**Kick-off: myoelectric hand for a loan fleet**

Our customer is a rental firm that lends powered hands to prosthetic clinics, for trial fittings and while wearers' own hands are under repair. Each unit passes through many users, who knock and overload it. The firm wants a left myoelectric hand in a large size that does power, three-point and key grips. We plan 1,000 a year. It is a premium product: reliability comes before piece cost.

**Fit**
- No longer than 220 mm from the wrist face to the middle fingertip; palm no wider than 105 mm without the thumb. Target mass 585 g.
- It plugs into the trade's forearm socket: 50 mm face, 36.1 mm bore, 38 mm ball groove, twelve dogs and a four-pole coaxial contact. The socket supplies 7.4 V, 37 W at most, and two electrode signals.
- The wearer turns the hand at the wrist by at least 150° each way, and takes it off without tools.

**Performance**
- Grips: power 140 N, three-point 30 N, key 26 N. A grip must hold with the power off.
- The fingers close within 1.5 s.
- Static loads: 45 kg in the hook grip, 25 kg on the middle finger, 6 kg on a fingertip, 90 kg through the knuckles, and 4.5 N m sideways at the thumb's base.
- 250,000 grips before overhaul.

**Use**
- Kitchens, workshops, dust and splashes, but no immersion.
- An overload should end in a repair that a clinic can do. Changing a finger must not mean opening the palm.

We machine and assemble in house. Our suppliers cover sheet cutting and pressing, forging, castings, sintering, plastic and rubber moulding, 3D printing, springs, gears, heat treatment, coatings and circuit boards.

The designer's answer:

**What one finger must carry**

The power grip asks 35 N of each finger, about 30 mm from its knuckle: 1.05 N m. The fingertip load is harsher. If one drive bends both finger joints, 60 N at the tip works on the knuckle and the middle joint together, an effective lever of about 150 mm, or 9 N m. That static load sizes the metal; the grip sizes the motor.

**Four drives in the palm, one in the thumb**

A motor in each finger would leave the palm free. But a 13 mm motor with gearhead and encoder is 45.2 mm long, and the shortest proximal segment has 33 mm between its pins. The finger motors therefore lie in the palm. With its screw, each drive reaches 77 mm behind its knuckle; the little finger's ends about 4 mm ahead of the wrist plate.

The knuckles stand 22.5 to 24 mm apart across the palm, which comes to 92 mm. A fifth drive beside them would make it about 115 mm, over the limit. The thumb has 87 mm between its joints, so it holds its own drive.

**A screw that holds with the power off**

A ball screw would waste less power, but the grip would drive it back, so it would need a brake. I take a plain 4 mm screw with 0.9 mm lead. Its lead angle has a tangent of about 0.08, well under a thread friction of 0.17, so it locks itself.

It is then about 29% efficient. The 15:1 gearmotor peaks at 0.144 N m, which gives 2π × 0.144 / 0.0009 × 0.29 = 290 N at the nut. The crank is 7.2 mm open, 10 mm half closed and 8.6 mm shut. With a tenth lost in pins and guide, the shut finger gets 2.2 N m against the 1.05 asked. Continuous running gives 0.75 N m at most, so the motor tightens a grip in a 0.2 s burst and the screw holds it.

At its no-load speed of 875 rpm the nut moves 13.1 mm/s and covers its 14.6 mm stroke in 1.1 s. A thrust ball bearing with 1.6 kN static rating takes the pull, and a bronze washer the push. The screw floats on the gearhead's hexagon, which passes torque only.

**Two joints from one motor**

A second motor for each middle joint would add four times 27 g. Instead a flat link runs from the knuckle post, through the proximal segment, to the palm side of the distal one. This crossed four-bar bends a short finger's middle joint by about 101° while the knuckle turns 90°.

A knock on the back of an open finger should not reach the screw. The drive pin therefore rides in a 6.5 mm slot, and a spring of 3.5 N as fitted returns the finger.

**Choosing what breaks**

At 9 N m and 7.2 mm the fingertip load pulls about 1,250 N. Two brass links carry it. Their waists are 1.5 × 1.5 mm, so they see 1,250 / 4.5 = 280 MPa. Half-hard brass yields at roughly 1,500 N, ahead of the screw's neck. Steel links would survive and pass the damage on to the screw and bearing.

One screw, reached from the front, frees the whole finger. The motor runs the nut off its screw, and finger, links and nut come away with the shells still on.

**A thumb with two places**

Key and power grips need the thumb in different places. A motor for that swing would add mass and cable, so the wearer swings the thumb through 68° by hand. A ball plunger clicks at each end, while a 3 mm stop pin takes the load: 4.5 N m / 7.5 mm = 600 N.

The thumb's 31:1 drive pulls about 550 N. Its nut bends the tip, and two steel links back to the bracket make the whole thumb follow. That gives about 4.2 N m, or 34 N over an effective 125 mm.

**A wrist that turns freely but should let go only on purpose**

A release button would be clear to use but could be pressed by accident, and it needs room in the socket's face. I use the turning motion itself. Four plungers on a 24-hole ring hold the hand in 15° clicks with about 1.5 N m. Past the last click, at 165° either way, a pin in the stem turns a sprung cam ring. Twenty balls then sink from 37.85 to 35.8 mm across and pass the 36.1 mm bore. This takes 4.2 N m. The middle finger's 245 N, 12 mm off the axis, makes 2.9 N m.

**Frame, skins and moving pieces**

A chassis milled from solid would waste most of its block. At 1,000 a year an investment casting in A356 suits its ribs, fanned wall and thumb lugs; only its mating faces, holes and keyways are machined. The knuckle bar and thumb bracket are cast likewise, and the posts in stainless 316.

The shells are PC-ABS mouldings with 1.6 mm walls. Finger segments are PA6-GF30, cored for the links, with pin holes reamed in line. Index and little finger share a proximal size. The thumb's knuckle, cheeks and tip core are 7075, because they are slim and every grip bends them. Links and detent plates are laser cut. Housings, screws and nuts are turned. Fingertips, pad and gaiter are moulded rubber.

Motors, thrust bearings, plungers, balls, dowels, contact and connectors are bought.

**Current and wires**

The socket allows 5 A. The thumb moves first at up to 2 A. Four fingers then close at up to 1.1 A each, and two at a time tighten at 2.2 A; either makes 4.4 A. Each drive has one six-way lead to the board above the motors. The thumb's lead lies in a loose S behind them, so that it can pay out as the thumb swings. Four wires pass through the wrist plate.

**Building and mending**

Drives and fingers are built on the bench. Drives enter the chassis from behind and are clamped by a nut in front. Then come the knuckle bar, fingers, palm shell, thumb, wrist, board, back shell and gaiter. The thumb knuckle and its cheeks are reamed as a set and replaced as one.

**Check against the brief**

- Length and width: met, about 196 and 92 mm.
- Mass: missed. I estimate 667 g against 585; the five gearmotors alone weigh 135 g. I see no cheap way to save 82 g, as smaller motors would eat into the three-point grip's 34 N against 30. Would you accept the extra weight?
- Supply: met, 4.4 A for the motors and up to 0.15 A for the board, of 5 A at 7.4 V.
- Socket fit: to be tested against the supplier's drawing.
- Wrist turn and tool-free removal: met, 165° each way.
- Power grip: met at the motor's peak, not at its continuous rating.
- Three-point and key grips: met by calculation, 34 and about 32 N at the thumb.
- Holding without power: met at a thread friction of 0.17; to be tested under vibration.
- Closing time: not shown yet. It is about 1.2 s at no-load speed, with braking before the stop. At 0.6 A the motor runs 23% slower and needs just over 1.5 s, so the current of a closing finger must be measured.
- Fingertip, 6 kg: met in links and bearing; the plastic segments are to be tested.
- Middle finger, 25 kg: missed at the wrist; the strength is to be tested. I expect about 100 MPa in the chassis neck. The load's 2.9 N m is also more than a wrist click holds, so the hand turns. It needs stronger plungers, unless you allow that turn.
- Hook, 45 kg: to be tested, for the tilting load on the wrist's balls.
- Knuckles, 90 kg: to be tested. The posts are ample, at 220 N and under 10 MPa each, but such a push can shift the wrist bush by up to 0.1 mm. Its press fit must be worked out, or the bush bonded.
- Thumb sideways: missed away from a stop; to be tested against one. The stop pin sees only 85 MPa in shear, but the load also bends the cheeks and their pivot sideways. A push away from a stop meets only the click's 0.43 N m, and the thumb swings across. To hold 4.5 N m that way too, the swing needs a lock: do you want one?
- 250,000 grips: to be tested, first at the thumb knuckle.
- Splashes and dust: to be tested. Knuckles and seams are open, so the board's maker coats it with acrylic lacquer. The sockets, switch and beeper are masked and stay exposed, so the seams above them need a seal, which isn't in the model yet.
- Clinic repair: met in layout for the fingers, with the pin pressed out on a bench; to be tested for the thumb, whose base lies under the bonded gaiter. How a clinic takes that off and bonds a new one is still to be worked out.
- Cost: not costed.

One more weak spot is the release: that the hand lets go only on purpose is missed. At the last click, about 110 N across the little finger, or 30 N on the side of the open thumb, could unlock the hand. It could then fall with a hot pan in its grip. Before any hand goes to a wearer, the wrist needs a catch that stops the turn at the last click until the wearer draws it back, and the catch must have held under load. The 4.5 N m at the thumb's base is about 40 N on the side of the open thumb, which makes 4.2 × 40 / 30 = 5.6 N m at the wrist, so the catch must hold more than that at either end. Still to be worked out are its place among the plungers and screws of the 7 mm wrist plate, a grip that the wearer can reach with the hand plugged in, and how it stays drawn back while the same twist plugs the hand in. The model doesn't have this catch yet.

design.py (build123d, millimetres) builds the pieces and their assembly, and ends with product, the parts list, where each made piece names the folder of its shop programs. Its other words: bodies: what moves as one, the first standing still; joins: how the copies of a body hold; joints: a tree, each at 0 in the pose drawn; stops: copies that meet at the end of a range; loops: pins that close a linkage; couples: gears, screws, belts and cables; followers: pushed along until they touch; springs: their two ends; cables: drawn only; order: each copy with the way it comes from, and how far; show: about six seconds of the product at work; stands: false if it is held, hung or bolted down; mounted: what a wall, door or bench holds; slings: cloth or cord fast to two bodies; bends: pressed aside as the other moves; part_of: the larger machine; carries: the load of its use; yearly: how many are made in a year; spec: the ratings, loads, sizes and flows of such a product; drives: what moves each axis; tools: tool points with their payload; tolerances: datums, sizes and fits that matter, by piece. Part 1 of 4:

FILE: design.py
"""Left myoelectric hand, large size: five lead screw drives, coupled fingers, a thumb that is swung by hand, a plug-in wrist."""

import functools
import math
from bisect import bisect
from collections import namedtuple
from itertools import accumulate

from build123d import *


# Hand frame: X from the wrist plate's rear face to the fingers, Y toward the little finger, Z out of the back.
WRIST_HEIGHT = 48.9  # the thumb's gaiter is its lowest point
HAND = Location((0, 0, WRIST_HEIGHT), (0, 0, -90))

# ---- Fingers. Each has its frame on its knuckle pin: x along the finger, z out of its back.
Finger = namedtuple("Finger", "name knuckle fan roll proximal distal bent")
PROXIMAL = {"Short": 33, "Medium": 38, "Long": 43}  # knuckle pin to middle pin
DISTAL = {"Short": 24, "Medium": 32, "Long": 36}  # middle pin to the fixed bend
FINGERS = [
    Finger("index", (95.5, -34.5, 4.5), -3, 10, "Short", "Long", 2),
    Finger("middle", (95.5, -12, 9.5), 0, 3, "Long", "Long", 4),
    Finger("ring", (93.5, 12, 9), 3, -2, "Medium", "Medium", 7),
    Finger("little", (88, 36, 3.5), 7, -8, "Short", "Short", 7),
]
KNUCKLE_OPEN, KNUCKLE_SHUT = -10, 80
RELAXED = (5, 17.5)  # knuckle and middle joint of a finger at rest; sets the coupling links' lengths
TIP_BEND = 20  # fixed, in the distal segment
POST_EYE = (5, 5)  # coupling link's pin in the knuckle post
DISTAL_EYE = (3.5, -5.4)  # its pin in the distal segment
DRIVE_EYE = (7.2, -7.5)  # drive pin in the proximal segment: a crank of 7.2 open, 10 in the three-point grip, 8.6 shut
FOLD, FOLD_SLOT_W = 6.5, 3.1  # the drive pin's slot: a knock folds the open finger by 43 degrees, and it ends 9.7 short of the links' dead centre

JOINT_PIN, DRIVE_PIN, DISTAL_PIN, LINK_PIN = 3, 3, 2.5, 2
MIDDLE_PIN_L, DISTAL_PIN_L, PIN_KNURL = 16.4, 10.2, 2.5  # a straight knurl at one end holds each in its plastic segment
PRESS, KNURLED, RUN = 0.02, 0.03, 0.03  # reamed under a pin that is pressed into metal, under a knurl in plastic, over a pin that turns
BUSH_OD, BUSH_L = 4.5, 3  # knurled bronze in the fingers, wrapped bush 3 x 4.5 x 3 in the thumb
SIDE_PLAY = 0.15
DRAFT, LEAD_IN = 0.7, 0.3

POST_W, POST_FOOT, POST_TOP, POST_BOTTOM = 8, -11.5, 11.8, -2.1
POST_NOSE_R, POST_LUG_R, POST_EDGE_R = 3.8, 4.7, 3.2
POST_SLOT_W, POST_SLOT_FLOOR = 2.5, 2.2
POST_SCREW_Z, POST_SCREW_SEAT, POST_SCREW_L, POST_SCOOP_D = 8.7, -7, 10, 4.7  # one captive screw, in a scoop of the post's back, frees the finger with the shells on
POST_DOWEL, POST_DOWEL_L, POST_DOWEL_Z, POST_DOWEL_IN = 2.5, 12, 1.4, 3  # pressed through the bar, it locates the bar on the chassis and the post on the bar
BAR_SCREW_Z, BAR_SCREW_L = 5, 10
KEEL_W, KEEL_BOTTOM = 4.4, -6.5  # between the drive links: the drive nut's open stop and home

KNUCKLE_FORK = POST_W + 2 * SIDE_PLAY
SLOT_FORK, SLOT_FORK_END, SLOT_FORK_TOP = 8.6, 17, -4.2  # between the walls that carry the drive pin
NOTCH_R, NOTCH_BOW = 3.9, 2.2  # the round end of the notch in the segment's back, ahead of the post
MIDDLE_FORK, DISTAL_BOSS_R = 10.6, 3
DISTAL_ROOT = MIDDLE_FORK - 2 * SIDE_PLAY
DISTAL_FORK = DISTAL_ROOT - 2 * BUSH_L
LINK_WAY, SPRING_BORE, SPRING_END = 3.6, 5.4, 21.7  # inside the proximal segment
TIP_SEAT, TIP_LENGTH = 1.5, 22.5  # rubber tip, from the fixed bend
TANG_W, TANG_H, TANG_L = 4, 6.5, 14  # carries the rubber tip
GLUE = 0.03


def proximal_rows(length):
    """x, palm side, back, half width, fullness (of back and palm side, if they differ). The deep, square belly carries the drive pin when the finger is curled."""
    return [(-4.8, -1.2, 0.8, 7, 4), (-4.2, -2.9, 2.3, 7.3, 4), (-3, -5.2, 3.7, 7.5, 3.8), (-1, -8.4, 4.7, 7.8, (3.6, 4.2)), (1, -11, 5, 8.1, (3.3, 4.6)), (3, -12.7, 5.3, 8.3, (3, 5)),
            (6.5, -13.6, 6.1, 8.4, (2.8, 5)), (12, -13.4, 7.2, 7.9, (2.5, 4.6)), (length / 2 + 2.5, -12.2, 7, 6.2, (2.6, 3.4)), (length - 11.8, -11.5, 6.7, 6.8, (2.8, 3.2)), (length - 9.5, -10.3, 6.5, 7.9, 3.3),
            (length - 7, -7.4, 6.2, 8.3, 3.8), (length - 5, -5.4, 5.6, 8.3, 4), (length - 2, -4.9, 4.9, 8.3, 4), (length + 1, -4.7, 4.7, 8.3, 4),
            (length + 3, -3.7, 3.7, 8.2, 4), (length + 4.2, -2.3, 2.3, 8.1, 4), (length + 4.8, -0.9, 0.9, 7.9, 4)]


def distal_rows(length):
    return [(-4.4, -0.9, 0.8, 6.4, 4), (-3.8, -2.4, 2.2, 6.5, 4), (-2.5, -4, 3.7, 6.6, 3.8), (-0.5, -6.3, 5.1, 6.6, 3.4), (1, -7.8, 5.9, 6.6, 3.2), (3.5, -8.6, 6.4, 6.7, 3),
            (6, -7.8, 6.7, 6.7, 2.8), (9, -6.5, 6.8, 6.8, 2.5), (length / 2 + 3, -6.2, 6.8, 6.6, 2.4), (length - 3, -6.4, 7.2, 6.8, 2.4), (length + 1, -6.8, 6.5, 6.7, 2.4),
            (length + 3, -6.6, 5.1, 6.3, 2.4), (length + 4.5, -6, 3.4, 5.6, 2.4)]


TIP_ROWS = [(TIP_SEAT, -6.2, 6.2, -6, 5.4, 2.4), (9, -6.3, 6.3, -6.3, 5.4, 2.4), (TIP_LENGTH, -6, 6, -6, 4.6, 2.4)]
TIP_DOME, NAIL_ROOT, NAIL_W, NAIL_Z, NAIL_SLOPE = 6, 5, 9.5, 4.7, 5

LINK_T, COUPLER_W, COUPLER_EYE_R = 2, 2.8, (2.4, 2.6)
# Two links of half-hard strip lie beside the screw. Their waists carry the rated load, and in an overload break before the screw, its bearing and the chassis
DRIVE_LINK_L, DRIVE_LINK_T, DRIVE_LINK_R, DRIVE_LINK_WAIST, DRIVE_LINK_BLEND = 15, 1.5, 2.9, 1.5, 2
DRIVE_PIN_L, SEAT_D, SEAT_W = 16, 4.5, 2  # the pin is pressed into both links on the bench; the return spring's seat rides on it between them
SPRING_OD, SPRING_WIRE, SPRING_COILS, SPRING_FREE = 4.8, 0.5, 8, 17  # 3.5 N as fitted, twice what the finger's weight asks, and 9 N folded
SPRING_SEAT = math.sqrt((SEAT_D / 2) ** 2 - (SPRING_OD / 2 - SPRING_WIRE) ** 2 + (SEAT_W / 2) ** 2)  # the seat nests in its end coil
SPRING_FITTED = SPRING_END - DRIVE_EYE[0] - SPRING_SEAT

# ---- Linear drive, one for each finger and the thumb: x from the knuckle pin, on the drive's axis
DRIVE_Z = -8
SPIGOT_D, SPIGOT_FRONT, SPIGOT_THREAD_END, FINE_PITCH = 12, -14.7, -18.3, 0.5
HOUSING_SHOULDER, BARREL_D = -22.5, 14.6
KEY_PIN, KEY_PIN_L, KEY_X, KEY_TOP, KEYWAY_TOP = 2, 4, -20.3, 7.15, 7.3  # it clocks the housing in its wall, within 0.3 degrees
CAP_D, CAP_SEAT, CAP_FRONT, CAP_SLOT = 14, HOUSING_SHOULDER + 5, -14.3, (1.5, 0.6)  # the housing nut clamps the drive in its wall
NUT_W, NUT_H, NUT_NOSE, NUT_TAIL, NUT_TAIL_D, NUT_BLANK_D = 5.2, 6, 2.8, -6.4, 5.6, 10  # from its trunnions; it is tapped right through, and its tail enters the thrust bearing
DRIVE_LINK_Y, TRUNNION_SPAN = NUT_W / 2 + RUN + DRIVE_LINK_T / 2, NUT_W + 2 * DRIVE_LINK_T + 0.1
GUIDE_W, GUIDE_H = TRUNNION_SPAN + 0.1, NUT_H + 0.08
PRONG_D, PRONG_W, PRONG_ENDS = 11.2, 4.9, (-4.3, -9)  # the guide's roof and floor run on between the links
SCREW_D, SCREW_LEAD, SCREW_TIP, SCREW_RELIEF_D = 4, 0.9, -8.6, 2.8
THRUST_BORE, THRUST_D, THRUST_W, THRUST_RACE, THRUST_FRONT = 6, 12, 4.5, 1.3, -24.6  # thrust ball bearing F6-12M, for the pull; the nut's shoulder meets it when the finger is shut
COLLAR_D, COLLAR_W, END_PLAY = 10, 1.4, 0.1
COLLAR_FRONT = THRUST_FRONT - THRUST_W
COLLAR_BACK = COLLAR_FRONT - COLLAR_W
WASHER_D, WASHER_T, WASHER_FRONT = 12.45, 1.2, COLLAR_BACK - END_PLAY  # takes the push; the gearhead's case clamps it on a step of the housing
MOTOR_D, MOTOR_FACE, MOTOR_THREAD_L = 13, WASHER_FRONT - WASHER_T, 4.5
GEARHEAD_L, CAN_L, ENCODER_D, ENCODER_L = 12.4, 31, 11, 1.8  # a coreless motor of frame 1331: 2.83 ohm, 5.35 mN m an ampere
MOTOR_SHAFT_AF, MOTOR_SHAFT_L = 3, 2.3
SOCKET_AF, SOCKET_DEPTH = MOTOR_SHAFT_AF + 0.05, 2.3  # the screw floats on the gearhead's hexagon, which gives it torque only
HOUSING_BACK, MOTOR_END = MOTOR_FACE - MOTOR_THREAD_L + 1, MOTOR_FACE - GEARHEAD_L - CAN_L - ENCODER_L

# ---- Palm: x, thumb side, little finger side, palm, back, fullness above and below the seam, seam height
PALM_ROWS = [(7, -26, 26, -26, 26, (2, 2), 0), (12, -32, 34.5, -26, 27, (2.2, 2.8), 0), (20, -38, 37, -24.5, 27, (2.4, 3), 0), (35, -40.7, 40, -19, 25.5, (2.5, 3.2), 0),
             (52, -43.5, 44, -16, 23.5, (2.5, 3.6), 0), (68, -45.3, 46.3, -14.5, 21.5, (2.5, 4.2), 0), (88, -45, 46, -14.5, 20, (2.5, 4.2), 0)]
SEAM = 0.35  # between a moulding and a casting
SHELL_WALL = 1.6
WRIST_COLLAR_END = 14  # the seam across the back, ahead of the wrist plate
RIM_Z, RIM_FALL, RIM_STEP = 13, 5, 0.4  # the back's panel lies between two rims, which fall from the collar to the knuckles
WRIST_COLLAR_WALL, WRIST_COLLAR_LIP = 2.9, 3  # the lip lies under the back shell
BAR_BACK, BAR_FOOT, BAR_TAB_W, BAR_TAB_BOTTOM, FACET_W = CAP_SEAT, -7, 9, -0.7, 15
LAND_W, LAND_H, LAND_BOTTOM, BAR_SEAT_BOTTOM = 14.4, 0.4, -11.7, 0.5  # four milled lands on the chassis carry the bar's milled seats and the housing nuts
BAR_ARCH = (-41, 42, -10.5, 14.8, (2.5, 4.2), 0)  # the opening under the knuckle bar
BLISTER_R, BLISTERS = 4.2, {"index": (12, 12), "middle": (6, 12), "ring": (6, 12.8), "little": (12, 13.6)}  # length, and the ridge's height over the knuckle pin
BUTTON_X, BUTTON_L, BUTTON_W, BUTTON_SEAT, BUTTON_PROUD = 54, 21, 17, 21, 0.3
BUTTON_RING = 4.8
BUTTON_RIM, BUTTON_WEB, BUTTON_STEM, BUTTON_GAP = 2.5, 0.9, 3.5, 0.45  # bonded at its rim; the web flexes, and the stem stands clear of the switch
PAD_T = 1.2
PAD_OUTLINE = [(22, 6.5), (22, 31), (40, 37), (63, 39), (69, 10), (70, -36), (56, -35), (44, -6), (30, 6)]
THUMB_WINDOW = (36, -6.8, -12)  # the palm shell is open behind this X, beyond this Y and below this Z

# ---- Chassis and control board
FLOOR_TOP, FLOOR_BOTTOM, RIB_TOP, RIB_W, CAST_R = -8, -11, 9.5, 5.2, 0.8
SPINE_Y, SPINE_WEB, RIB_Y, RIB_WEB, RIB_START, RIB_KNEE = -2.2, 4.4, (-21.5, 20.9), 3.7, 50, 68.6
WEB_Y = SPINE_Y + (RIB_W - SPINE_WEB) / 2  # the spine's front part makes room for the middle drive's barrel
NECK_FRONT, GUSSET_END, GUSSET_TOP, GUSSET_R = 36, 25, 16.5, 8  # the spine is thick and unbroken where it leaves the wrist, and a gusset ties it to the upright
FLOOR_WINDOWS, SPINE_HOLE_X, SPINE_HOLE_D = [(57, -11.5), (55, 8.5), (30, 8.5)], 47.3, 9
FLANGE_R, FLANGE_FRONT, FLANGE_SIDE, UPRIGHT_TOP = 22, 14, 17.5, 21.5
SOUND_PORT_Z, SOUND_PORT_D, VENT_D, VENT_T = 12, 3, 7, 0.25  # in the front wall, under the knuckle bar; a membrane shuts it against water
SHELL_SCREWS, SHELL_SCREW_HOLE, COLUMN_D = [(18, 17), (65, RIB_Y[0]), (63, RIB_Y[1])], 2.7, 4.7
SHELL_SCREW_SEAT, BOSS_D, INSERT_D, INSERT_L = -12.2, 6.4, 3.5, 4
BOARD_SCREWS = [(40.5, WEB_Y), (54, RIB_Y[0]), (54, RIB_Y[1])]
BOARD_OUTLINE = [(27, -32.5), (60, -32.5), (60, -16), (68, -16), (68, 15), (58.5, 15), (58.5, 32.5), (27, 32.5)]
BOARD_SEAT, BOARD_T = RIB_TOP + 1, 1.2  # it lies on three bosses, clear of the ribs
BOARD_TOP = BOARD_SEAT + BOARD_T
SOCKET_X = BOARD_OUTLINE[0][0] + 0.8  # the sockets' mouths, along the board's rear edge
MOTOR_SOCKET_Y = {"index": -27.2, "middle": -7.2, "ring": 17.2, "little": 27.2, "thumb": -17.2}
SENSOR_SOCKET, WRIST_SOCKET_Y, PLUG_OUT = (41.3, -9), 5.8, 2
MOTOR_SOCKET_SIZE, SENSOR_SOCKET_SIZE, WRIST_SOCKET_SIZE = (7, 4.1, 1.75), (5, 4.3, 2.9), (12.5, 7.2, 2)  # width, depth, height

# ---- Wrist: a quick-disconnect coupling of the trade's kind. Its socket has a bore of 36.1, a ball groove of 38 and twelve dogs.
# A sprung cam ring holds the balls out in the groove. Past the last click, either way, a firm twist of 4.2 N m, nearly three times a click, turns the ring, and the balls sink into its flutes.
# Let go, the springs turn the hand back to that click and lock it again. The teeth reach the dogs before the balls reach the socket's lip, so the same twist plugs it in.
PLATE_D, PLATE_T, PLATE_BORE = 50, 7, 8
PLUG_SLOT_Y, PLUG_SLOT_L, PLUG_SLOT_W = 2.8, 14, 4  # the wrist lead's plug passes here, beside the chassis's upright
SEAL_X, SEAL_CORD, SEAL_GROOVE_D, SEAL_GROOVE_W = 1.9, 1.5, 47.5, 2  # keeps dirt out of the socket; the hand itself isn't sealed
PLATE_SCREW_R, PLATE_SCREW_ANGLES, PLATE_SCREW_SEAT, PLATE_COUNTERBORE = 18.5, (97, 270, 318), 4, 6
PLATE_DOWELS = [(7.5, -17), (SPINE_Y, 13.5)]
PLATE_POCKETS, PLATE_POCKET_R, PLATE_POCKET_W, PLATE_POCKET_DEPTH = [(19, 41), (139, 161), (199, 222)], 19.3, PLATE_COUNTERBORE, 5.5  # save weight between the plungers
STEM_D, STEM_PILOT, STEM_HEAD_D, STEM_SHOULDER, STEM_TUBE_D, STEM_END = 24.5, 1, 29.6, -10.7, 12.6, -27
WRIST_BUSH_D, WRIST_BUSH_FLANGE, WRIST_BUSH_PRESS, WRIST_PLAY, WRIST_END_PLAY = 26, 1, 0.04, 0.1, 0.05  # greased bronze between cage and stem, for the journal and both thrusts
STEM_SCREW_R, STEM_SCREW_ANGLES, STEM_SCREW_SEAT = 9.5, range(30, 360, 60), -13.6  # six M3 keep the face shut to 34 N m
STEM_POCKET_D, STEM_POCKET_R, STEM_POCKET_DEPTH, STEM_POCKET_ANGLES = 4, 8.6, 11.5, range(-120, 180, 60)  # save weight between the screws
CONTACT_D, CONTACT_FRONT, CONTACT_BACK = 10, -6, STEM_END + 1
Plunger = namedtuple("Plunger", "d length ball stroke newtons")
WRIST_PLUNGER, THUMB_PLUNGER = Plunger(5, 12, 3, 0.9, (15, 22)), Plunger(6, 14, 3.5, 1, (19, 28))  # with heavy springs
INDEX_STEPS, INDEX_R, INDEX_HOLE, INDEX_T, DETENT_GAP = 24, 15.3, 2.5, 2, 0.15  # hardened index ring
INDEX_ANGLES, INDEX_PIN_ANGLES, INDEX_PIN_L, INDEX_PIN_IN = (0, 60, 120, 180), (90, 270), 6, 1.2  # plungers; spring pins in two of the ring's holes
WRIST_BALL_OUT = DETENT_GAP + (WRIST_PLUNGER.ball - math.sqrt(WRIST_PLUNGER.ball ** 2 - INDEX_HOLE ** 2)) / 2
CAGE_FACE, NECK_D, NECK_END, CAGE_D, CAGE_BACK = -DETENT_GAP - INDEX_T, 35, -11, 35.8, -19
RING_D, RING_END = 36, -29
CAGE_SPIGOT_D, CAGE_RECESS_D, RING_PRESS = 34, 30, 0.06
TEETH, TOOTH_GAP, TOOTH_H = 12, 4, 4.5  # on the cage's end, inside the end ring
BALLS, BALL_D, BALL_X = 20, 4, -15.5
BALL_HOLE, STAKE_LIP, STAKE_W, STAKE_H, STAKE_BACK = 4.1, 0.28, 1.6, 0.8, 0.7  # each hole's rim is staked at its front and back
CAM_D, CAM_FRONT, CAM_STEP, CAM_BACK, CAM_BORES = 29.85, STEM_SCREW_SEAT - 0.2, -17, -24.4, (26, 16)
CAM_SCALLOP_D = 6  # the stem screws' heads pass here
FLUTE_R, FLUTE_END, CAM_TURN = 15.9, BALL_X - 2.2, 180 / BALLS
BALL_R = (CAM_D + BALL_D) / 2  # locked, the balls span 37.85; in the flutes, 35.8
DOG_PIN, DOG_PIN_L, DOG_END, DOG_R, DOG_ANGLE, DOG_WAY, DOG_ARC = 3, 16, -20.5, 9, 180, 4, 162.5  # the stem's dog, and its way in the cam ring
CAM_X, CAM_PIN, CAM_PIN_L, CAM_PIN_TOP = -21.4, 2, 5, 16.7  # the ring's stop pin, over its lug
CAM_SPRING_OD, CAM_SPRING_WIRE, CAM_SPRING_COILS, CAM_SPRING_FREE, CAM_SPRING_FITTED = 4, 0.8, 7, 11.8, 11  # five centre the ring with 1 N m, and 4 N m at the end of its turn
CAM_SPRING_R, CAM_SPRING_ANGLES, CAM_WINDOW_W, CAM_WINDOW_R = 14, range(60, 360, 60), CAM_SPRING_OD + 0.1, 0.75

# Bracket frame: x along the swing shaft, z out toward the thumb's pivot. Thumb frame: on the tip's pivot, x toward the tip, z out of its back.
# ---- Thumb, with its bracket and gaiter
SWING_AXIS, SWING_LATERAL, SWING = (-18, -17), 116, 68
SHAFT_D, SHAFT_L, SHAFT_BUSH_OD, SHAFT_BUSH_L = 4, 28, 5.5, 4
BRACKET_BACK, BRACKET_FRONT, HUB_R, FAN_R, FAN_TOP = FLANGE_FRONT + DETENT_GAP, 29, 5, 10.4, 3.4
LUG_X, LUG_T, LUG_R = BRACKET_FRONT + DETENT_GAP, 6, 4.5
DETENT_R, DETENT_ANGLE, DETENT_HOLE = 10, -114, 2.9  # angles round the shaft, in the bracket frame
CATCH_T, CATCH_R, CATCH_W, CATCH_HEEL, CATCH_PINS, CATCH_PIN_L = 1.5, 12.6, 17, 5, [(7, -2), (7, 2)], 5  # the hardened detent plate, out from the shaft and across
STOP_R, STOP_ANGLE, STOP_PIN, STOP_PIN_L, STOP_BOSS_R, STOP_SLOT_W, STOP_SLOT_DEPTH = 7.5, -7, 3, 10, 3.2, 3.2, 3.3
MAGNET_D, MAGNET_L, MAGNET_X, MAGNET_ANGLE = 3, 2, 23, -84
TONGUE_W, TONGUE_R, HORN_R = 6, 4.5, 3
THUMB_PIVOT = (15, 20)  # in the bracket frame
THUMB_OPEN, THUMB_SHUT, THUMB_OUT = 62, 9, 11  # from the hand's axis
THUMB_MIDWAY = (35, 27.5)  # thumb and tip half way; sets the links' length
HORN, HORN_ANGLE = 9, 119
THUMB_L, THUMB_DRIVE_Z, THUMB_DRIVE_X = 87, -10, 2.2  # the nut meets its stop when the thumb is shut
THUMB_EYE, THUMB_DRIVE_LINK_WAIST = (4.7, -9), 1.5  # drive pin in the tip; at the full grip of 550 N the links' eyes see 66 MPa, their waists 120
BLOCK_W, BLOCK_HEAD_TOP, BLOCK_NOSE, BLOCK_LUG_R, BLOCK_TAIL, BLOCK_TAIL_Z = BARREL_D, 2.7, THUMB_DRIVE_X + CAP_SEAT, 3.6, -48, -2.5
BLOCK_WEB = TONGUE_W + 0.2
BLOCK_SADDLE, BLOCK_BLEND, BLOCK_HAUNCH = 3.5, 5, 4  # the head runs back over the drive's barrel and blends into the rear web, which every grip bends
BLOCK_SPOT_D, BLOCK_SPOT_R = 15.8, 0.5  # the spot face's round corner lies outside the barrel's edge
CHEEK_PIN, CHEEK_PINS, CHEEK_PIN_Z, CHEEK_PIN_L = 2.5, (-32, -45), 0.6, 12  # pressed into holes that are reamed through the knuckle and both cheeks as a set
CHEEK_T, CHEEK_TOP, CHEEK_BOTTOM, CHEEK_EAR_R, CHEEK_BLEND = 3, 3.3, -3.2, 4.2, 4  # 100 MPa in the key grip; the drive links break before they yield
THUMB_LINK_T, THUMB_LINK_W, THUMB_LINK_R, THUMB_LINK_Y, THUMB_LINK_PIN_L = 1.5, 4, 3, BLOCK_W / 2 + 0.2, 18
SLEEVE_ROWS = [(-66, -12.7, 12.7, -20.6, 6.6, (3.6, 2.5)), (-35, -12.1, 12.1, -20, 6, (3.6, 2.5)), (-8, -11.4, 11.4, -19.4, 5.4, (3.8, 2.6))]
SLEEVE_WALL, SLEEVE_RIB_W, SLEEVE_SCREWS, SLEEVE_HEAD_UP = 1.5, 5.6, (-13, -41), 1.7  # the screws stand where a grip bends the knuckle little
CORE_R, CORE_LEVER_R, CORE_SLOT, CORE_TANG = 4.5, 3, BLOCK_WEB + 0.15, (9, 22, -9, -1)  # tang: from x, to x, from z, to z
TANG_HOLES, TANG_HOLE_D = (12, 18), 5  # save weight
CORE_POCKET, CORE_POCKET_D, CORE_POCKET_W = (0.1, -13.6), 20, TRUNNION_SPAN + 0.2  # widens the fork for the drive links
THUMB_TIP_ROWS = [(CORE_TANG[0], -10, 10, -13.5, 3.8, 2.6), (17, -10.2, 10.2, -13.3, 3.2, 2.5), (31, -9.2, 9.2, -11.5, 1.5, 2.4)]
THUMB_TIP_DOME, THUMB_PAD_LINE = 8, [(14, -14), (15, -9), (20, -6.5), (22, -1.5), (21, 4)]
LINE_W, LINE_DEPTH, SLEEVE_SEAM_Z = 0.6, 0.3, -7  # moulded lines: round the thumb's pad, and along both sides of its sleeve
PIVOT_HEAD_D, PIVOT_HEAD_H, PIVOT_THREAD, PIVOT_KEY, PIVOT_SOCKET = 7, 2.2, 2, 2.5, 1.5
GAITER_ROWS = [(3, -15, 15, -19, 34.5, 3), (18, -16, 16, -17, 39.8, (3.6, 3)), (30, -16.2, 16.2, -14, 42.8, (4.3, 3.2)), (41, -16, 16, -4, 45, (4.3, 2.8)),
               (52, -15.7, 15.7, 8, 47.1, (3.9, 2.5)), (63, -15.5, 15.5, 15.4, 49.1, (3.5, 2.5))]
GAITER_WALL, GAITER_HEEL, GAITER_ROLL = 1, 6, 1.4
CUFF_ROWS = [(x, -12.5, 12.5, -20.4, 6.4, (3.6, 2.5)) for x in (-66, -30)]  # the mouth is turned in along the sleeve, and its end is stretched over the sleeve's

# ---- Program switch: surface-mount tactile switch 6 x 6 x 7
SWITCH_W, SWITCH_H, SWITCH_BODY_H, SWITCH_BUTTON_D, SWITCH_TRAVEL = 6, 7, 3.5, 3.5, 0.25
SWITCH_LEG_W, SWITCH_LEG_PITCH, SWITCH_SPAN = 0.7, 4.5, 9


# ======== Lofted bodies
def section(x, y0, y1, z0, z1, n, mid, slope, side, by_ends=False):
    """The outline across X at x: y0 to y1 wide at height mid, z0 to z1 high. n: 2 an ellipse, 3 full, 6 nearly square; (above, below) if they differ, or by_ends (at y1, at y0). Both halves lean in from mid by slope, the draft."""
    y, half, edges, pair = (y0 + y1) / 2, (y1 - y0) / 2, [], n if isinstance(n, tuple) else (n, n)
    for high, fullness in zip((z1 - mid, z0 - mid), pair):
        if abs(high) < 1e-6:
            edges.append(Edge.make_line((x, y1, mid), (x, y0, mid)))
            continue
        lean = min(slope * abs(high), 0.6 * half)
        turns = [k * math.pi / 400 for k in range(401)]
        powers = [2 / (pair[math.cos(t) < 0] if by_ends else fullness) for t in turns]
        rise = [abs(math.sin(t)) ** powers[k] if 0 < k < 400 else 0 for k, t in enumerate(turns)]
        fine = [Vector(x, y + (half - lean * r) * math.copysign(abs(math.cos(t)) ** power, math.cos(t)), mid + high * r) for t, r, power in zip(turns, rise, powers)]
        run = [0, *accumulate((b - a).length for a, b in zip(fine, fine[1:]))]
        spots = [(bisect(run, s := run[-1] * k / 12) - 1, s) for k in range(1, 12)]
        points = [fine[0], *(fine[i] + (fine[i + 1] - fine[i]) * ((s - run[i]) / (run[i + 1] - run[i])) for i, s in spots), fine[-1]]
        ways = [Vector(0, -lean, way * high).normalized() * (run[-1] / 12) for way in (1, -1)]
        edges.append(Edge.make_spline(points, ways, parameters=list(range(13)), scale=False))
    return Wire([edges[side < 0], Edge.make_line((x, y0, mid), (x, y1, mid))] if side else edges)


def rounded(s, depth, how):
    """Rows that close the end s over depth: a "dome", a barrel about "y" or "z" (which narrows at its tip, for draft), or "flat" with an edge of that radius."""
    x, y0, y1, z0, z1, n, mid = s
    y, out = (y0 + y1) / 2, []
    for f in (0.12, 0.2, 0.3, 0.4, 0.5, 0.6, 0.7, 0.8, 0.87, 0.93, 0.97, 0.99, 1):
        fy, fz = {"dome": (f, f), "y": (1, f), "z": (f, 1 - (1 - f) ** 4 * 1.3), "flat": (1, 1)}[how]
        edge = abs(depth) * (1 - f) * (how == "flat")
        out.append((x + depth * (1 - math.sqrt(1 - f * f)), y + (y0 - y) * fy + edge, y + (y1 - y) * fy - edge, mid + (z0 - mid) * fz + edge, mid + (z1 - mid) * fz - edge, n, mid))
    return out


def even(rows):
    """Rows at even steps, on curves that pass through the given ones and never overshoot them: a loft through uneven sections bulges."""
    flat = [(*r[:5], *(r[5] if isinstance(r[5], tuple) else (r[5], r[5])), r[6]) for r in rows]
    steps = [math.hypot(b[0] - a[0], max(abs(v - u) for u, v in zip(a[1:5], b[1:5]))) for a, b in zip(flat, flat[1:])]
    rates = [[(v - u) / h for u, v in zip(a, b)] for a, b, h in zip(flat, flat[1:], steps)]
    slopes = [rates[0], *([2 * p * q / (p + q) if p * q > 0 else 0 for p, q in zip(a, b)] for a, b in zip(rates, rates[1:])), rates[-1]]
    out, count = [], 26
    for i in range(count):
        s, k = i * sum(steps) / (count - 1), 0
        while k < len(steps) - 1 and s > steps[k]:
            s, k = s - steps[k], k + 1
        t, h = s / steps[k], steps[k]
        r = [(1 + 2 * t) * (1 - t) ** 2 * a + t * (1 - t) ** 2 * h * p + t * t * (3 - 2 * t) * b + t * t * (t - 1) * h * q for a, b, p, q in zip(flat[k], flat[k + 1], slopes[k], slopes[k + 1])]
        out.append((*r[:5], (r[5], r[6]), r[7]))
    return out


def laid(rows, wall, start, end, past):
    rows = [(*r[:5], r[5] if len(r) > 5 else 2.5, r[6] if len(r) > 6 else (r[3] + r[4]) / 2) for r in rows]
    if wall:
        slope = lambda k, i: (rows[min(k + 1, len(rows) - 1)][i] - rows[max(k - 1, 0)][i]) / (rows[min(k + 1, len(rows) - 1)][0] - rows[max(k - 1, 0)][0])
        rows = [(r[0], *(r[i] + wall * math.hypot(1, slope(k, i)) * (1 if i % 2 else -1) for i in range(1, 5)), *r[5:]) for k, r in enumerate(rows)]
    for way, how in ((1, start), (-1, end)):
        first, rest = (rows[0], rows[1:]) if way > 0 else (rows[-1], rows[-2::-1])
        first = (first[0] + way * (wall if how else -past * bool(wall)), *first[1:])
        rows = ((rounded(first, way * max(how[0] - wall, 1), how[1]) if how else [first]) + rest)[::way]
    return even(rows)


def body(rows, wall=0.0, start=None, end=None, side=0, past=1.0, draft=1.5, at=Plane.XY, by_ends=False):
    """A smooth solid along X through rows (x, y0, y1, z0, z1, n, mid); n and mid may be left off; mid = z0 (a flat bottom) is for solid bodies with square or dome ends only.
    start, end: (depth, "dome", "y", "z" or "flat") closes that end inside the first or last x, round or with an edge radius, and the next row lies further in than depth; None cuts it square and leaves it open.
    With wall: the room inside, which runs past an open end. side: 1 or -1 gives only what lies above or below mid; a room then reaches 1 past it, so that a half shell is the one less the other. at: where X, Y and Z lie."""
    rows = [(*r[:6], r[6] - side * bool(wall)) for r in laid(rows, wall, start, end, past)]
    near = [(rows[max(k - 1, 0)], rows[min(k + 1, len(rows) - 1)]) for k in range(len(rows))]
    steep = [min(math.hypot(1, max(abs(b[1] - a[1]), abs(b[2] - a[2])) / (b[0] - a[0])), 4) for a, b in near]
    return Solid.make_loft([at * section(*r, math.tan(math.radians(draft)) * s, side, by_ends) for r, s in zip(rows, steep)])


def phalanx(rows):
    """A finger segment's skin, drafted from the finger's middle plane."""
    return body([(x, low, high, -half, half, n, 0) for x, low, high, half, n in rows], at=Plane.XZ, by_ends=True)


@functools.cache
def palm(wall=0.0, side=0):
    return body(PALM_ROWS, wall, side=side, past=0.2)


# ======== Linkages and frames
def polar(r, angle):
    return r * math.cos(math.radians(angle)), r * math.sin(math.radians(angle))


def flexed(point, angle, about=(0, 0)):
    """An (x, z) point of a segment that is bent toward the palm by angle."""
    c, s = polar(1, angle)
    return about[0] + c * point[0] + s * point[1], about[1] - s * point[0] + c * point[1]


def heading(a, b):
    """How far the line from a to b is bent toward the palm."""
    return -math.degrees(math.atan2(b[1] - a[1], b[0] - a[0]))


def closing(pivot, eye, anchor, link):
    """The bend of a segment on pivot whose eye is tied to anchor by a crossed link."""
    r, far = math.hypot(*eye), math.dist(pivot, anchor)
    return (heading(pivot, anchor) - math.degrees(math.acos((far ** 2 + r ** 2 - link ** 2) / (2 * far * r))) - heading((0, 0), eye) + 90) % 360 - 90


def hinge(point, angle=0):
    return Pos(point[0], 0, point[1]) * Rot(0, angle, 0)


def coupler_length(length):
    return round(math.dist(POST_EYE, flexed(DISTAL_EYE, sum(RELAXED), flexed((length, 0), RELAXED[0]))), 2)


def nut_pin(eye, drive_z):
    return eye[0] - math.sqrt(DRIVE_LINK_L ** 2 - (eye[1] - drive_z) ** 2), drive_z


def fanned(finger):
    return Pos(*finger.knuckle) * Rot(0, 0, finger.fan)


def knuckle(finger):
    return fanned(finger) * Rot(finger.roll, 0, 0)


def finger_frames(finger):
    """Where a finger's moving pieces lie in the product."""
    length, base = PROXIMAL[finger.proximal], HAND * knuckle(finger)
    middle = flexed((length, 0), finger.bent)
    distal = closing(middle, DISTAL_EYE, POST_EYE, coupler_length(length))
    eye = flexed(DRIVE_EYE, finger.bent)
    nut = nut_pin(eye, DRIVE_Z)
    return dict(base=base, proximal=base * Rot(0, finger.bent, 0), distal=base * hinge(middle, distal), tip=base * hinge(middle, distal) * hinge((DISTAL[finger.distal], 0), TIP_BEND),
                coupler=base * hinge(POST_EYE, heading(POST_EYE, flexed(DISTAL_EYE, distal, middle))), eye=base * hinge(eye, finger.bent),
                drive=base * Pos(0, 0, DRIVE_Z), nut=base * hinge(nut), link=base * hinge(nut, heading(nut, eye)))


def horn_eye(out):
    """The links' pin in the bracket, seen from the thumb."""
    return flexed(polar(HORN, HORN_ANGLE), out, (-THUMB_L, THUMB_DRIVE_Z))


THUMB_LINK_L = round(math.dist(horn_eye(THUMB_MIDWAY[0]), flexed(THUMB_EYE, THUMB_MIDWAY[1])), 2)
BRACKET = Pos(0, *SWING_AXIS) * Rot(SWING_LATERAL, 0, 0)
THUMB_IN_BRACKET = hinge(THUMB_PIVOT, -THUMB_OUT) * Pos(THUMB_L, 0, -THUMB_DRIVE_Z)


def thumb_frames():
    base = HAND * BRACKET * THUMB_IN_BRACKET
    bend = closing((0, 0), THUMB_EYE, horn_eye(THUMB_OUT), THUMB_LINK_L)
    eye = flexed(THUMB_EYE, bend)
    nut = nut_pin(eye, THUMB_DRIVE_Z)
    return dict(base=base, tip=base * Rot(0, bend, 0), eye=base * hinge(eye), coupler=base * hinge(horn_eye(THUMB_OUT), heading(horn_eye(THUMB_OUT), eye)),
                drive=base * Pos(THUMB_DRIVE_X, 0, THUMB_DRIVE_Z), nut=base * hinge(nut), link=base * hinge(nut, heading(nut, eye)))


def spot(frame, x=0, y=0, z=0):
    return tuple((frame * Pos(x, y, z)).position)


def way(frame, x, y, z):
    return tuple(Vector(spot(frame, x, y, z)) - frame.position)


def on_wrist(x, r, angle):
    return (x, *polar(r, angle))


# ======== Features that many pieces share
Bore = namedtuple("Bore", "at along d depth tap tap_depth sink reamed", defaults=(0, 0, 0, False))
PITCH = {2: 0.4, 2.5: 0.45, 3: 0.5, 5: 0.8, 6: 1}
UP = (Align.CENTER, Align.CENTER, Align.MIN)
POINT = math.tan(math.radians(31))  # height of a drill's point over its radius


def tapped(at, along, size, depth, drilled=None):
    return Bore(at, along, size - PITCH[size], drilled or depth + 3 * PITCH[size], size, depth)


def reamed(at, along, d, depth, lead_in=LEAD_IN):
    return Bore(at, along, d, depth, sink=lead_in and round(d + 2 * lead_in, 1), reamed=True)


def cross_bore(point, d, width, lead_in=0):
    """A reamed hole right through a piece of that width."""
    return reamed((point[0], width / 2, point[1]), (0, -1, 0), d, width + 1, lead_in)


def drill(holes):
    for hole in holes:
        with Locations(Plane(hole.at, z_dir=hole.along)):
            Cylinder(hole.d / 2, hole.depth, align=UP, mode=Mode.SUBTRACT)
            with Locations((0, 0, hole.depth)):
                Cone(hole.d / 2, 0, hole.d / 2 * POINT, align=UP, mode=Mode.SUBTRACT)
            if hole.tap:
                Cylinder(hole.tap / 2, hole.tap_depth, align=UP, mode=Mode.SUBTRACT)
            if hole.sink:
                Cone(hole.sink / 2, 0, hole.sink / 2, align=UP, mode=Mode.SUBTRACT)


def counterbore(at, along, d, depth):
    with Locations(Plane(at, z_dir=along)):
        Cylinder(d / 2, depth, align=UP, mode=Mode.SUBTRACT)


def turned(profile):
    """A round piece about X, from its (x, diameter) corners."""
    with BuildPart() as piece:
        with BuildSketch():
            Polygon(*[(x, d / 2) for x, d in profile], align=None)
        revolve(axis=Axis.X)
    return piece.part


def wrapped(*discs):
    """The outline that a band makes round (x, y, radius) discs, given anticlockwise."""
    touch = []
    for (x0, y0, r0), (x1, y1, r1) in zip(discs, discs[1:] + discs[:1]):
        angle = math.atan2(y1 - y0, x1 - x0) - math.acos((r0 - r1) / math.hypot(x1 - x0, y1 - y0))
        touch += [(x + r * math.cos(angle), y + r * math.sin(angle)) for x, y, r in ((x0, y0, r0), (x1, y1, r1))]
    with BuildSketch() as outline:
        Polygon(*dict.fromkeys((round(x, 6), round(y, 6)) for x, y in touch), align=None)
        for x, y, r in discs:
            if r:
                with Locations((x, y)):
                    Circle(r)
    return outline.sketch


def wedge(side_view, width, at_x, widens):
    """A core for a slide: the (x, z) side view, width wide at at_x, and drafted to widen toward -X or +X."""
    reach = 70
    with BuildPart() as core:
        with BuildSketch(Plane.XZ):
            Polygon(*side_view, align=None)
        extrude(amount=width, both=True)
        with BuildSketch():
            Polygon(*[(at_x + x * reach, y * (width / 2 + widens * x * polar(reach, DRAFT)[1])) for x, y in ((-1, -1), (1, -1), (1, 1), (-1, 1))], align=None)
        extrude(amount=reach, both=True, mode=Mode.INTERSECT)
    return core.part


# ======== Fingers
NUT_OPEN, NUT_SHUT = (nut_pin(flexed(DRIVE_EYE, angle), DRIVE_Z)[0] for angle in (KNUCKLE_OPEN, KNUCKLE_SHUT))
KEEL_BACK = round(NUT_OPEN + NUT_NOSE, 2)


def post_blank(stock=0):
    with BuildPart() as post:
        with BuildSketch(Plane.XZ):
            add(wrapped((POST_FOOT - 6, POST_BOTTOM - 1, 0), (0, 0, POST_LUG_R), (*POST_EYE, POST_NOSE_R), (POST_FOOT - 6, POST_TOP + 1.1, 0)))
        extrude(amount=POST_W / 2, both=True)
        fillet([e for e in post.edges() if abs(abs(e.center().Y) - POST_W / 2) < 0.01 and e.center().Z > POST_EYE[1] + 1 and e.center().X > POST_FOOT - 5], POST_EDGE_R)
        with BuildSketch(Plane.XZ):
            Polygon((POST_FOOT, KEEL_BOTTOM), (KEEL_BACK + 2, KEEL_BOTTOM), (1, -3.5), (1, 0), (POST_FOOT, 0), align=None)
        extrude(amount=KEEL_W / 2, both=True)
        with Locations((KEEL_BACK, 0, POST_BOTTOM)):  # over the drive
            Box(20, 2 * POST_W, 10, align=(Align.MAX, Align.CENTER, Align.MAX), mode=Mode.SUBTRACT)
        split(bisect_by=Plane.YZ.offset(POST_FOOT - stock))
    return post.part


POST_PIN_HOLES = [cross_bore((0, 0), JOINT_PIN - PRESS, POST_W, LEAD_IN), cross_bore(POST_EYE, LINK_PIN - PRESS, POST_W)]
POST_FOOT_HOLES = [reamed((POST_FOOT, 0, POST_DOWEL_Z), (1, 0, 0), POST_DOWEL + RUN, POST_DOWEL_IN + 1), Bore((POST_FOOT, 0, POST_SCREW_Z), (1, 0, 0), 2.7, POST_SCREW_SEAT - POST_FOOT + 0.5)]


def make_knuckle_post():
    with BuildPart() as post:
        add(post_blank())
        with Locations((POST_SLOT_FLOOR, 0, 0)):
            Box(20, POST_SLOT_W, 30, align=(Align.MIN, Align.CENTER, Align.CENTER), mode=Mode.SUBTRACT)
        counterbore((POST_SCREW_SEAT, 0, POST_SCREW_Z), (1, 0, 0), POST_SCOOP_D, 20)
        drill(POST_PIN_HOLES + POST_FOOT_HOLES)
    return post.part


def proximal_cores(length):
    """What the two slides form: the knuckle fork with the link's way and the spring's bore, and the middle fork."""
    front = wedge([(length - 10.4, -15), (length + 30, -15), (length + 30, 10), (length - 5.4, 10), (length - 9.8, -1.5)], MIDDLE_FORK, length - 4, 1)
    low, high = Vector(12.1, 0, SLOT_FORK_TOP - 1), Vector(9.2, 0, 10)
    with BuildPart() as rear:
        add(wedge([(-30, -15), (SLOT_FORK_END, -15), (SLOT_FORK_END, SLOT_FORK_TOP), (-30, SLOT_FORK_TOP + 0.6)], SLOT_FORK, DRIVE_EYE[0] + FOLD, -1))
        add(wedge([(-30, low.Z), (low.X, low.Z), (high.X, high.Z), (-30, high.Z)], KNUCKLE_FORK, 4, -1))  # where the post sweeps
        with Locations(Plane(low + (NOTCH_BOW - NOTCH_R, 0, -0.3), z_dir=high - low)):
            Cylinder(NOTCH_R, (high - low).length, align=UP)
        add(wedge([(8, DRIVE_EYE[1]), (SPRING_END - 1, DRIVE_EYE[1]), (SPRING_END - 1, -6.3), (length - 5, -6), (length - 5, 4.2), (16, 4.6), (8, 6.1)], LINK_WAY, 22, -1))
        with Locations(Plane((SPRING_END, 0, DRIVE_EYE[1]), z_dir=(-1, 0, 0))):
            Cone(SPRING_BORE / 2 - 0.15, SPRING_BORE / 2, 12, align=UP)
        add(wedge([(SPRING_END - 2, -9), (length - 11.8, -8.8), (length - 11.8, -5), (SPRING_END - 2, -5)], 2.4, SPRING_END, -1))  # cores out the palm side
        add(front, mode=Mode.SUBTRACT)
    return rear.part, front


def proximal_skin(length):
    return phalanx(proximal_rows(length))


def proximal_holes(length):
    return [cross_bore((0, 0), BUSH_OD - KNURLED, 16), cross_bore((length, 0), JOINT_PIN - KNURLED, 17)]


def proximal(length):
    with BuildPart() as segment:
        add(proximal_skin(length))
        for core in proximal_cores(length):
            add(core, mode=Mode.SUBTRACT)
        with BuildSketch(Plane.XZ):  # milled, so that no weld line lies where the drive pin pulls
            with Locations((DRIVE_EYE[0] + FOLD / 2, DRIVE_EYE[1])):
                SlotCenterToCenter(FOLD, FOLD_SLOT_W)
        extrude(amount=10, both=True, mode=Mode.SUBTRACT)
        drill(proximal_holes(length))
    return segment.part


def make_short_proximal():
    return proximal(PROXIMAL["Short"])


def make_medium_proximal():
    return proximal(PROXIMAL["Medium"])

def make_long_proximal():
    return proximal(PROXIMAL["Long"])


def tang(play=0):
    with BuildPart() as blade:
        with BuildSketch(Plane.XZ):
            add(wrapped((-1, -TANG_H / 2 - 0.5 - play, 0), (TANG_L - 2.5, -0.5, 2.5 + play), (-1, TANG_H / 2 - 0.5 + play, 0)))
        extrude(amount=TANG_W / 2 + play, both=True)
    return blade.part


def distal_core(length):
    return wedge([(-30, -12), (8, -12), (9, -3.8), (length - 1.8, -3.3), (length + 0.6, 3.4), (1, 4.3), (0.4, 10), (-30, 10)], DISTAL_FORK, 0, -1)


def distal_skin(length):
    bend = hinge((length, 0), TIP_BEND)
    with BuildPart() as skin:
        add(phalanx(distal_rows(length)))
        with BuildSketch(Plane(bend)):
            Polygon((TIP_SEAT, 0), (TIP_SEAT - polar(10, DRAFT)[1], -10), (12, -10), (12, 10), (TIP_SEAT - polar(10, DRAFT)[1], 10), align=None)
        extrude(amount=12, both=True, mode=Mode.SUBTRACT)
        add(bend * tang())
        for side in (1, -1):  # a full wall round the link's pin, and flats for the proximal segment's ears
            with Locations(Plane((DISTAL_EYE[0], 0, DISTAL_EYE[1]), z_dir=(0, side, 0))):
                Cone(DISTAL_BOSS_R, DISTAL_BOSS_R - polar(DISTAL_ROOT / 2, DRAFT)[1], DISTAL_ROOT / 2, align=UP)
            with BuildSketch(Plane.XZ.offset(side * DISTAL_ROOT / 2)):
                add(wrapped((-9, -12, 0), (10, -12, 0), (0.6, 1.5, 5.4), (-9, 7, 0)))
            extrude(amount=side * 3, mode=Mode.SUBTRACT)
    return skin.part


DISTAL_HOLES = [cross_bore((0, 0), BUSH_OD - KNURLED, DISTAL_ROOT, LEAD_IN), cross_bore(DISTAL_EYE, DISTAL_PIN - KNURLED, DISTAL_ROOT)]


def distal(length):
    with BuildPart() as segment:
        add(distal_skin(length))
        add(distal_core(length), mode=Mode.SUBTRACT)
        drill(DISTAL_HOLES)
    return segment.part


def make_short_distal():
    return distal(DISTAL["Short"])


def make_medium_distal():
    return distal(DISTAL["Medium"])


def make_long_distal():
    return distal(DISTAL["Long"])


def fingertip_skin():
    with BuildPart() as skin:
        add(body(TIP_ROWS, end=(TIP_DOME, "dome"), draft=0))
        with BuildSketch(Plane(hinge((NAIL_ROOT, NAIL_Z), NAIL_SLOPE))):  # the nail, sunk ahead of a round cuticle
            with Locations((TIP_LENGTH, 0)):
                SlotOverall(2 * TIP_LENGTH, NAIL_W)
        extrude(amount=2, mode=Mode.SUBTRACT)
    return skin.part


def make_fingertip():
    with BuildPart() as tip:
        add(fingertip_skin())
        add(tang(GLUE), mode=Mode.SUBTRACT)
    return tip.part


def link_holes(length, first, second, thickness):
    return [reamed((x, 0, thickness), (0, 0, -1), d, thickness + 1, 0.15) for x, d in ((0, first), (length, second))]


def link_outline(length, width, eyes, blend):
    with BuildSketch() as outline:
        with Locations((length / 2, 0)):
            Rectangle(length, width)
        for x, r in zip((0, length), eyes):
            with Locations((x, 0)):
                Circle(r)
        fillet([v for v in outline.vertices() if abs(abs(v.Y) - width / 2) < 0.01], blend)
    return outline.sketch


def coupler_plan(size):
    length = coupler_length(PROXIMAL[size])
    return link_outline(length, COUPLER_W, COUPLER_EYE_R, 3), LINK_T, link_holes(length, LINK_PIN + RUN, DISTAL_PIN + RUN, LINK_T)


def drive_link_plan(eye=DRIVE_PIN - PRESS, waist=DRIVE_LINK_WAIST):
    return link_outline(DRIVE_LINK_L, waist, 2 * [DRIVE_LINK_R], DRIVE_LINK_BLEND), DRIVE_LINK_T, link_holes(DRIVE_LINK_L, DRIVE_PIN + RUN, eye, DRIVE_LINK_T)


def thumb_drive_link_plan():
    """Its front eye turns on the thumb links' pin."""
    return drive_link_plan(DRIVE_PIN + RUN, THUMB_DRIVE_LINK_WAIST)


def flat_link(outline, thickness, holes):
    with BuildPart() as link:
        extrude(outline, amount=thickness)
        drill(holes)
    return link.part


def make_short_coupling_link():
    return flat_link(*coupler_plan("Short"))


def make_medium_coupling_link():
    return flat_link(*coupler_plan("Medium"))


def make_long_coupling_link():
    return flat_link(*coupler_plan("Long"))


def make_drive_link():
    return flat_link(*drive_link_plan())


def make_thumb_drive_link():
    return flat_link(*thumb_drive_link_plan())


def pin_profile(d, length):
    """The knurled end lies at x = length."""
    return [(length, 0), (length, d - 0.3), (length - 0.15, d), (LEAD_IN, d), (0, d - LEAD_IN), (0, 0)]


def make_middle_pin():
    return turned(pin_profile(JOINT_PIN, MIDDLE_PIN_L))


def make_distal_pin():
    return turned(pin_profile(DISTAL_PIN, DISTAL_PIN_L))


BUSH_PROFILE = [(BUSH_L, JOINT_PIN + RUN), (BUSH_L, BUSH_OD - 0.5), (BUSH_L - 0.3, BUSH_OD), (0, BUSH_OD), (0, JOINT_PIN + RUN)]


def make_finger_bush():
    return turned(BUSH_PROFILE)


def make_spring_seat():
    return turned([(SEAT_W, DRIVE_PIN + RUN), (SEAT_W, SEAT_D), (0, SEAT_D), (0, DRIVE_PIN + RUN)])


def coil_spring(outside, wire, length):
    with BuildPart() as spring:
        Cylinder(outside / 2, length, align=UP)
        Cylinder(outside / 2 - wire, length, align=UP, mode=Mode.SUBTRACT)
    return spring.part


def make_return_spring():
    return coil_spring(SPRING_OD, SPRING_WIRE, SPRING_FITTED)


# ======== Linear drive
HOUSING_OUTSIDE = [(PRONG_ENDS[0], PRONG_D - 2 * LEAD_IN), (PRONG_ENDS[0] - LEAD_IN, PRONG_D), (SPIGOT_FRONT, PRONG_D), (SPIGOT_FRONT - (SPIGOT_D - PRONG_D) / 2, SPIGOT_D), (SPIGOT_THREAD_END, SPIGOT_D),
                   (SPIGOT_THREAD_END - FINE_PITCH, SPIGOT_D - RUN), (HOUSING_SHOULDER, SPIGOT_D - RUN), (HOUSING_SHOULDER, BARREL_D), (HOUSING_BACK, BARREL_D)]
HOUSING_INSIDE = [(HOUSING_BACK, MOTOR_D), (MOTOR_FACE + 0.4, MOTOR_D), (MOTOR_FACE + 0.4, MOTOR_D - FINE_PITCH), (WASHER_FRONT, MOTOR_D - FINE_PITCH),
                  (WASHER_FRONT, THRUST_D + 0.02), (THRUST_FRONT, THRUST_D + 0.02), (THRUST_FRONT, NUT_H), (PRONG_ENDS[0], NUT_H)]
KEY_HOLE = reamed((KEY_X, 0, SPIGOT_D / 2), (0, 0, -1), KEY_PIN - PRESS, KEY_PIN_L, 0.2)


def make_drive_housing():
    with BuildPart() as housing:
        add(turned(HOUSING_OUTSIDE + HOUSING_INSIDE))
        with BuildSketch(Plane.YZ.offset(THRUST_FRONT)):
            Rectangle(GUIDE_W, GUIDE_H)
        extrude(amount=-THRUST_FRONT, mode=Mode.SUBTRACT)
        with BuildSketch(Plane.YZ.offset(SPIGOT_FRONT)):  # leaves the two prongs
            Rectangle(SPIGOT_D, SPIGOT_D)
            Rectangle(PRONG_W, SPIGOT_D, mode=Mode.SUBTRACT)
        extrude(amount=-SPIGOT_FRONT, mode=Mode.SUBTRACT)
        with Locations((PRONG_ENDS[1], 0, 0)):  # the lower one ends behind the curled finger's spring
            Box(SPIGOT_D, SPIGOT_D, SPIGOT_D, align=(Align.MIN, Align.CENTER, Align.MAX), mode=Mode.SUBTRACT)
        drill([KEY_HOLE])
    return housing.part


def keyway(drive):
    """Through the wall that a drive stands in."""
    with Locations(drive * Pos((HOUSING_SHOULDER + CAP_SEAT) / 2, 0, 0)):
        Box(CAP_SEAT - HOUSING_SHOULDER + 4, KEY_PIN + RUN, KEYWAY_TOP, align=UP, mode=Mode.SUBTRACT)


CAP_PROFILE = [(CAP_SEAT, SPIGOT_D), (CAP_FRONT, SPIGOT_D), (CAP_FRONT, CAP_D - 2 * LEAD_IN), (CAP_FRONT - LEAD_IN, CAP_D), (CAP_SEAT, CAP_D)]


def make_housing_nut():
    with BuildPart() as cap:
        add(turned(CAP_PROFILE))
        with Locations((CAP_FRONT, 0, 0)):  # for a hollow driver, or in the thumb a hook spanner
            Box(2 * CAP_SLOT[1], CAP_D + 1, CAP_SLOT[0], mode=Mode.SUBTRACT)
    return cap.part


NUT_SHOULDER = round(THRUST_FRONT - NUT_SHUT, 2)
NUT_PROFILE = [(NUT_TAIL, SCREW_D), (NUT_TAIL, NUT_TAIL_D - 0.4), (NUT_TAIL + 0.2, NUT_TAIL_D), (NUT_SHOULDER, NUT_TAIL_D), (NUT_SHOULDER, NUT_BLANK_D), (NUT_NOSE, NUT_BLANK_D), (NUT_NOSE, SCREW_D)]


def make_drive_nut():
    with BuildPart() as nut:
        with BuildSketch(Plane.YZ.offset(NUT_TAIL)):
            Rectangle(NUT_W, NUT_H)
        extrude(amount=NUT_NOSE - NUT_TAIL)
        with BuildSketch(Plane.XZ):
            Circle(DRIVE_PIN / 2)
        extrude(amount=TRUNNION_SPAN / 2, both=True)
        add(turned(NUT_PROFILE), mode=Mode.INTERSECT)
    return nut.part


JOURNAL_D, JOURNAL_FRONT, SCREW_BACK = THRUST_BORE - RUN, COLLAR_FRONT + THRUST_RACE, MOTOR_FACE + 0.3
SCREW_THREAD_END, SEAT_RACE_BACK = JOURNAL_FRONT + THRUST_RACE, THRUST_FRONT - THRUST_RACE
SCREW_PROFILE = [(SCREW_TIP, 0), (SCREW_TIP, SCREW_D - 1.2), (SCREW_TIP - 0.6, SCREW_D), (SCREW_THREAD_END, SCREW_D), (SCREW_THREAD_END, SCREW_RELIEF_D), (JOURNAL_FRONT, SCREW_RELIEF_D),
                 (JOURNAL_FRONT, JOURNAL_D - 2 * LEAD_IN), (JOURNAL_FRONT - LEAD_IN, JOURNAL_D), (COLLAR_FRONT, JOURNAL_D), (COLLAR_FRONT, COLLAR_D), (COLLAR_BACK, COLLAR_D), (COLLAR_BACK, JOURNAL_D),
                 (SCREW_BACK + LEAD_IN, JOURNAL_D), (SCREW_BACK, JOURNAL_D - 2 * LEAD_IN), (SCREW_BACK, 0)]


def make_lead_screw():
    with BuildPart() as screw:
        add(turned(SCREW_PROFILE))
        with BuildSketch(Plane.YZ.offset(SCREW_BACK)):
            RegularPolygon(SOCKET_AF / 2, 6, major_radius=False)
        extrude(amount=SOCKET_DEPTH, mode=Mode.SUBTRACT)
    return screw.part


def make_thrust_washer():
    return turned([(WASHER_FRONT, THRUST_BORE), (WASHER_FRONT, WASHER_D), (MOTOR_FACE, WASHER_D), (MOTOR_FACE, THRUST_BORE)])


def make_gear_motor():
    """Gearhead with a threaded case, motor can and encoder cap."""
    can, cap = MOTOR_FACE - GEARHEAD_L, MOTOR_END + ENCODER_L
    return turned([(MOTOR_FACE, 4.05), (MOTOR_FACE, MOTOR_D - 0.6), (MOTOR_FACE - 0.3, MOTOR_D), (can + 0.4, MOTOR_D), (can + 0.4, MOTOR_D - 0.6), (can, MOTOR_D - 0.6), (can, MOTOR_D),
                   (cap, MOTOR_D), (cap, ENCODER_D), (MOTOR_END + 0.4, ENCODER_D), (MOTOR_END, ENCODER_D - 0.8), (MOTOR_END, 0), (MOTOR_FACE - 8, 0), (MOTOR_FACE - 8, 4.05)])


def make_motor_shaft():
    with BuildPart() as shaft:
        add(turned([(MOTOR_FACE, 0), (MOTOR_FACE, 4), (MOTOR_FACE - 7.95, 4), (MOTOR_FACE - 7.95, 0)]))
        with BuildSketch(Plane.YZ.offset(MOTOR_FACE)):
            RegularPolygon(MOTOR_SHAFT_AF / 2, 6, major_radius=False)
        extrude(amount=MOTOR_SHAFT_L)
    return shaft.part


def make_thrust_seat_washer():
    return turned([(THRUST_FRONT, THRUST_BORE + 0.2), (THRUST_FRONT, THRUST_D - 0.4), (THRUST_FRONT - 0.2, THRUST_D), (SEAT_RACE_BACK, THRUST_D), (SEAT_RACE_BACK, THRUST_BORE + 0.2)])


def make_thrust_shaft_washer():
    """With the caged balls."""
    race = JOURNAL_FRONT
    return turned([(SEAT_RACE_BACK, THRUST_BORE + 0.4), (SEAT_RACE_BACK, THRUST_D - 0.8), (race, THRUST_D - 0.8), (race, THRUST_D - 0.2),
                   (COLLAR_FRONT, THRUST_D - 0.2), (COLLAR_FRONT, THRUST_BORE + 0.4), (COLLAR_FRONT + 0.2, THRUST_BORE), (race, THRUST_BORE), (race, THRUST_BORE + 0.4)])


# ======== Palm
def facets(x):
    """The line across the hand that stands x ahead of each knuckle, square to each finger."""
    line = []
    for finger in FINGERS:
        first, last = -FACET_W / 2 - 9 * (finger is FINGERS[0]), FACET_W / 2 + 9 * (finger is FINGERS[-1])
        line += [spot(fanned(finger), x, y)[:2] for y in (first, last)]
    return line


def slab(back, front=None, lean=0):
    """The room between two such lines, or ahead of one; it leans back by lean degrees."""
    with BuildPart() as room:
        with BuildSketch():
            Polygon(*facets(back)[::-1], *(facets(front) if front else [(120, -52), (120, 52)]), align=None)
        extrude(amount=40, dir=(-math.tan(math.radians(lean)), 0, 1), both=True)
    return room.part


def lands(back, front, bottom):
    """An upright strip behind each knuckle."""
    with BuildPart() as strips:
        for finger in FINGERS:
            with Locations(fanned(finger) * Pos(back, 0, bottom - finger.knuckle[2])):
                Box(front - back, LAND_W, 40, align=(Align.MIN, Align.CENTER, Align.MIN))
    return strips.part
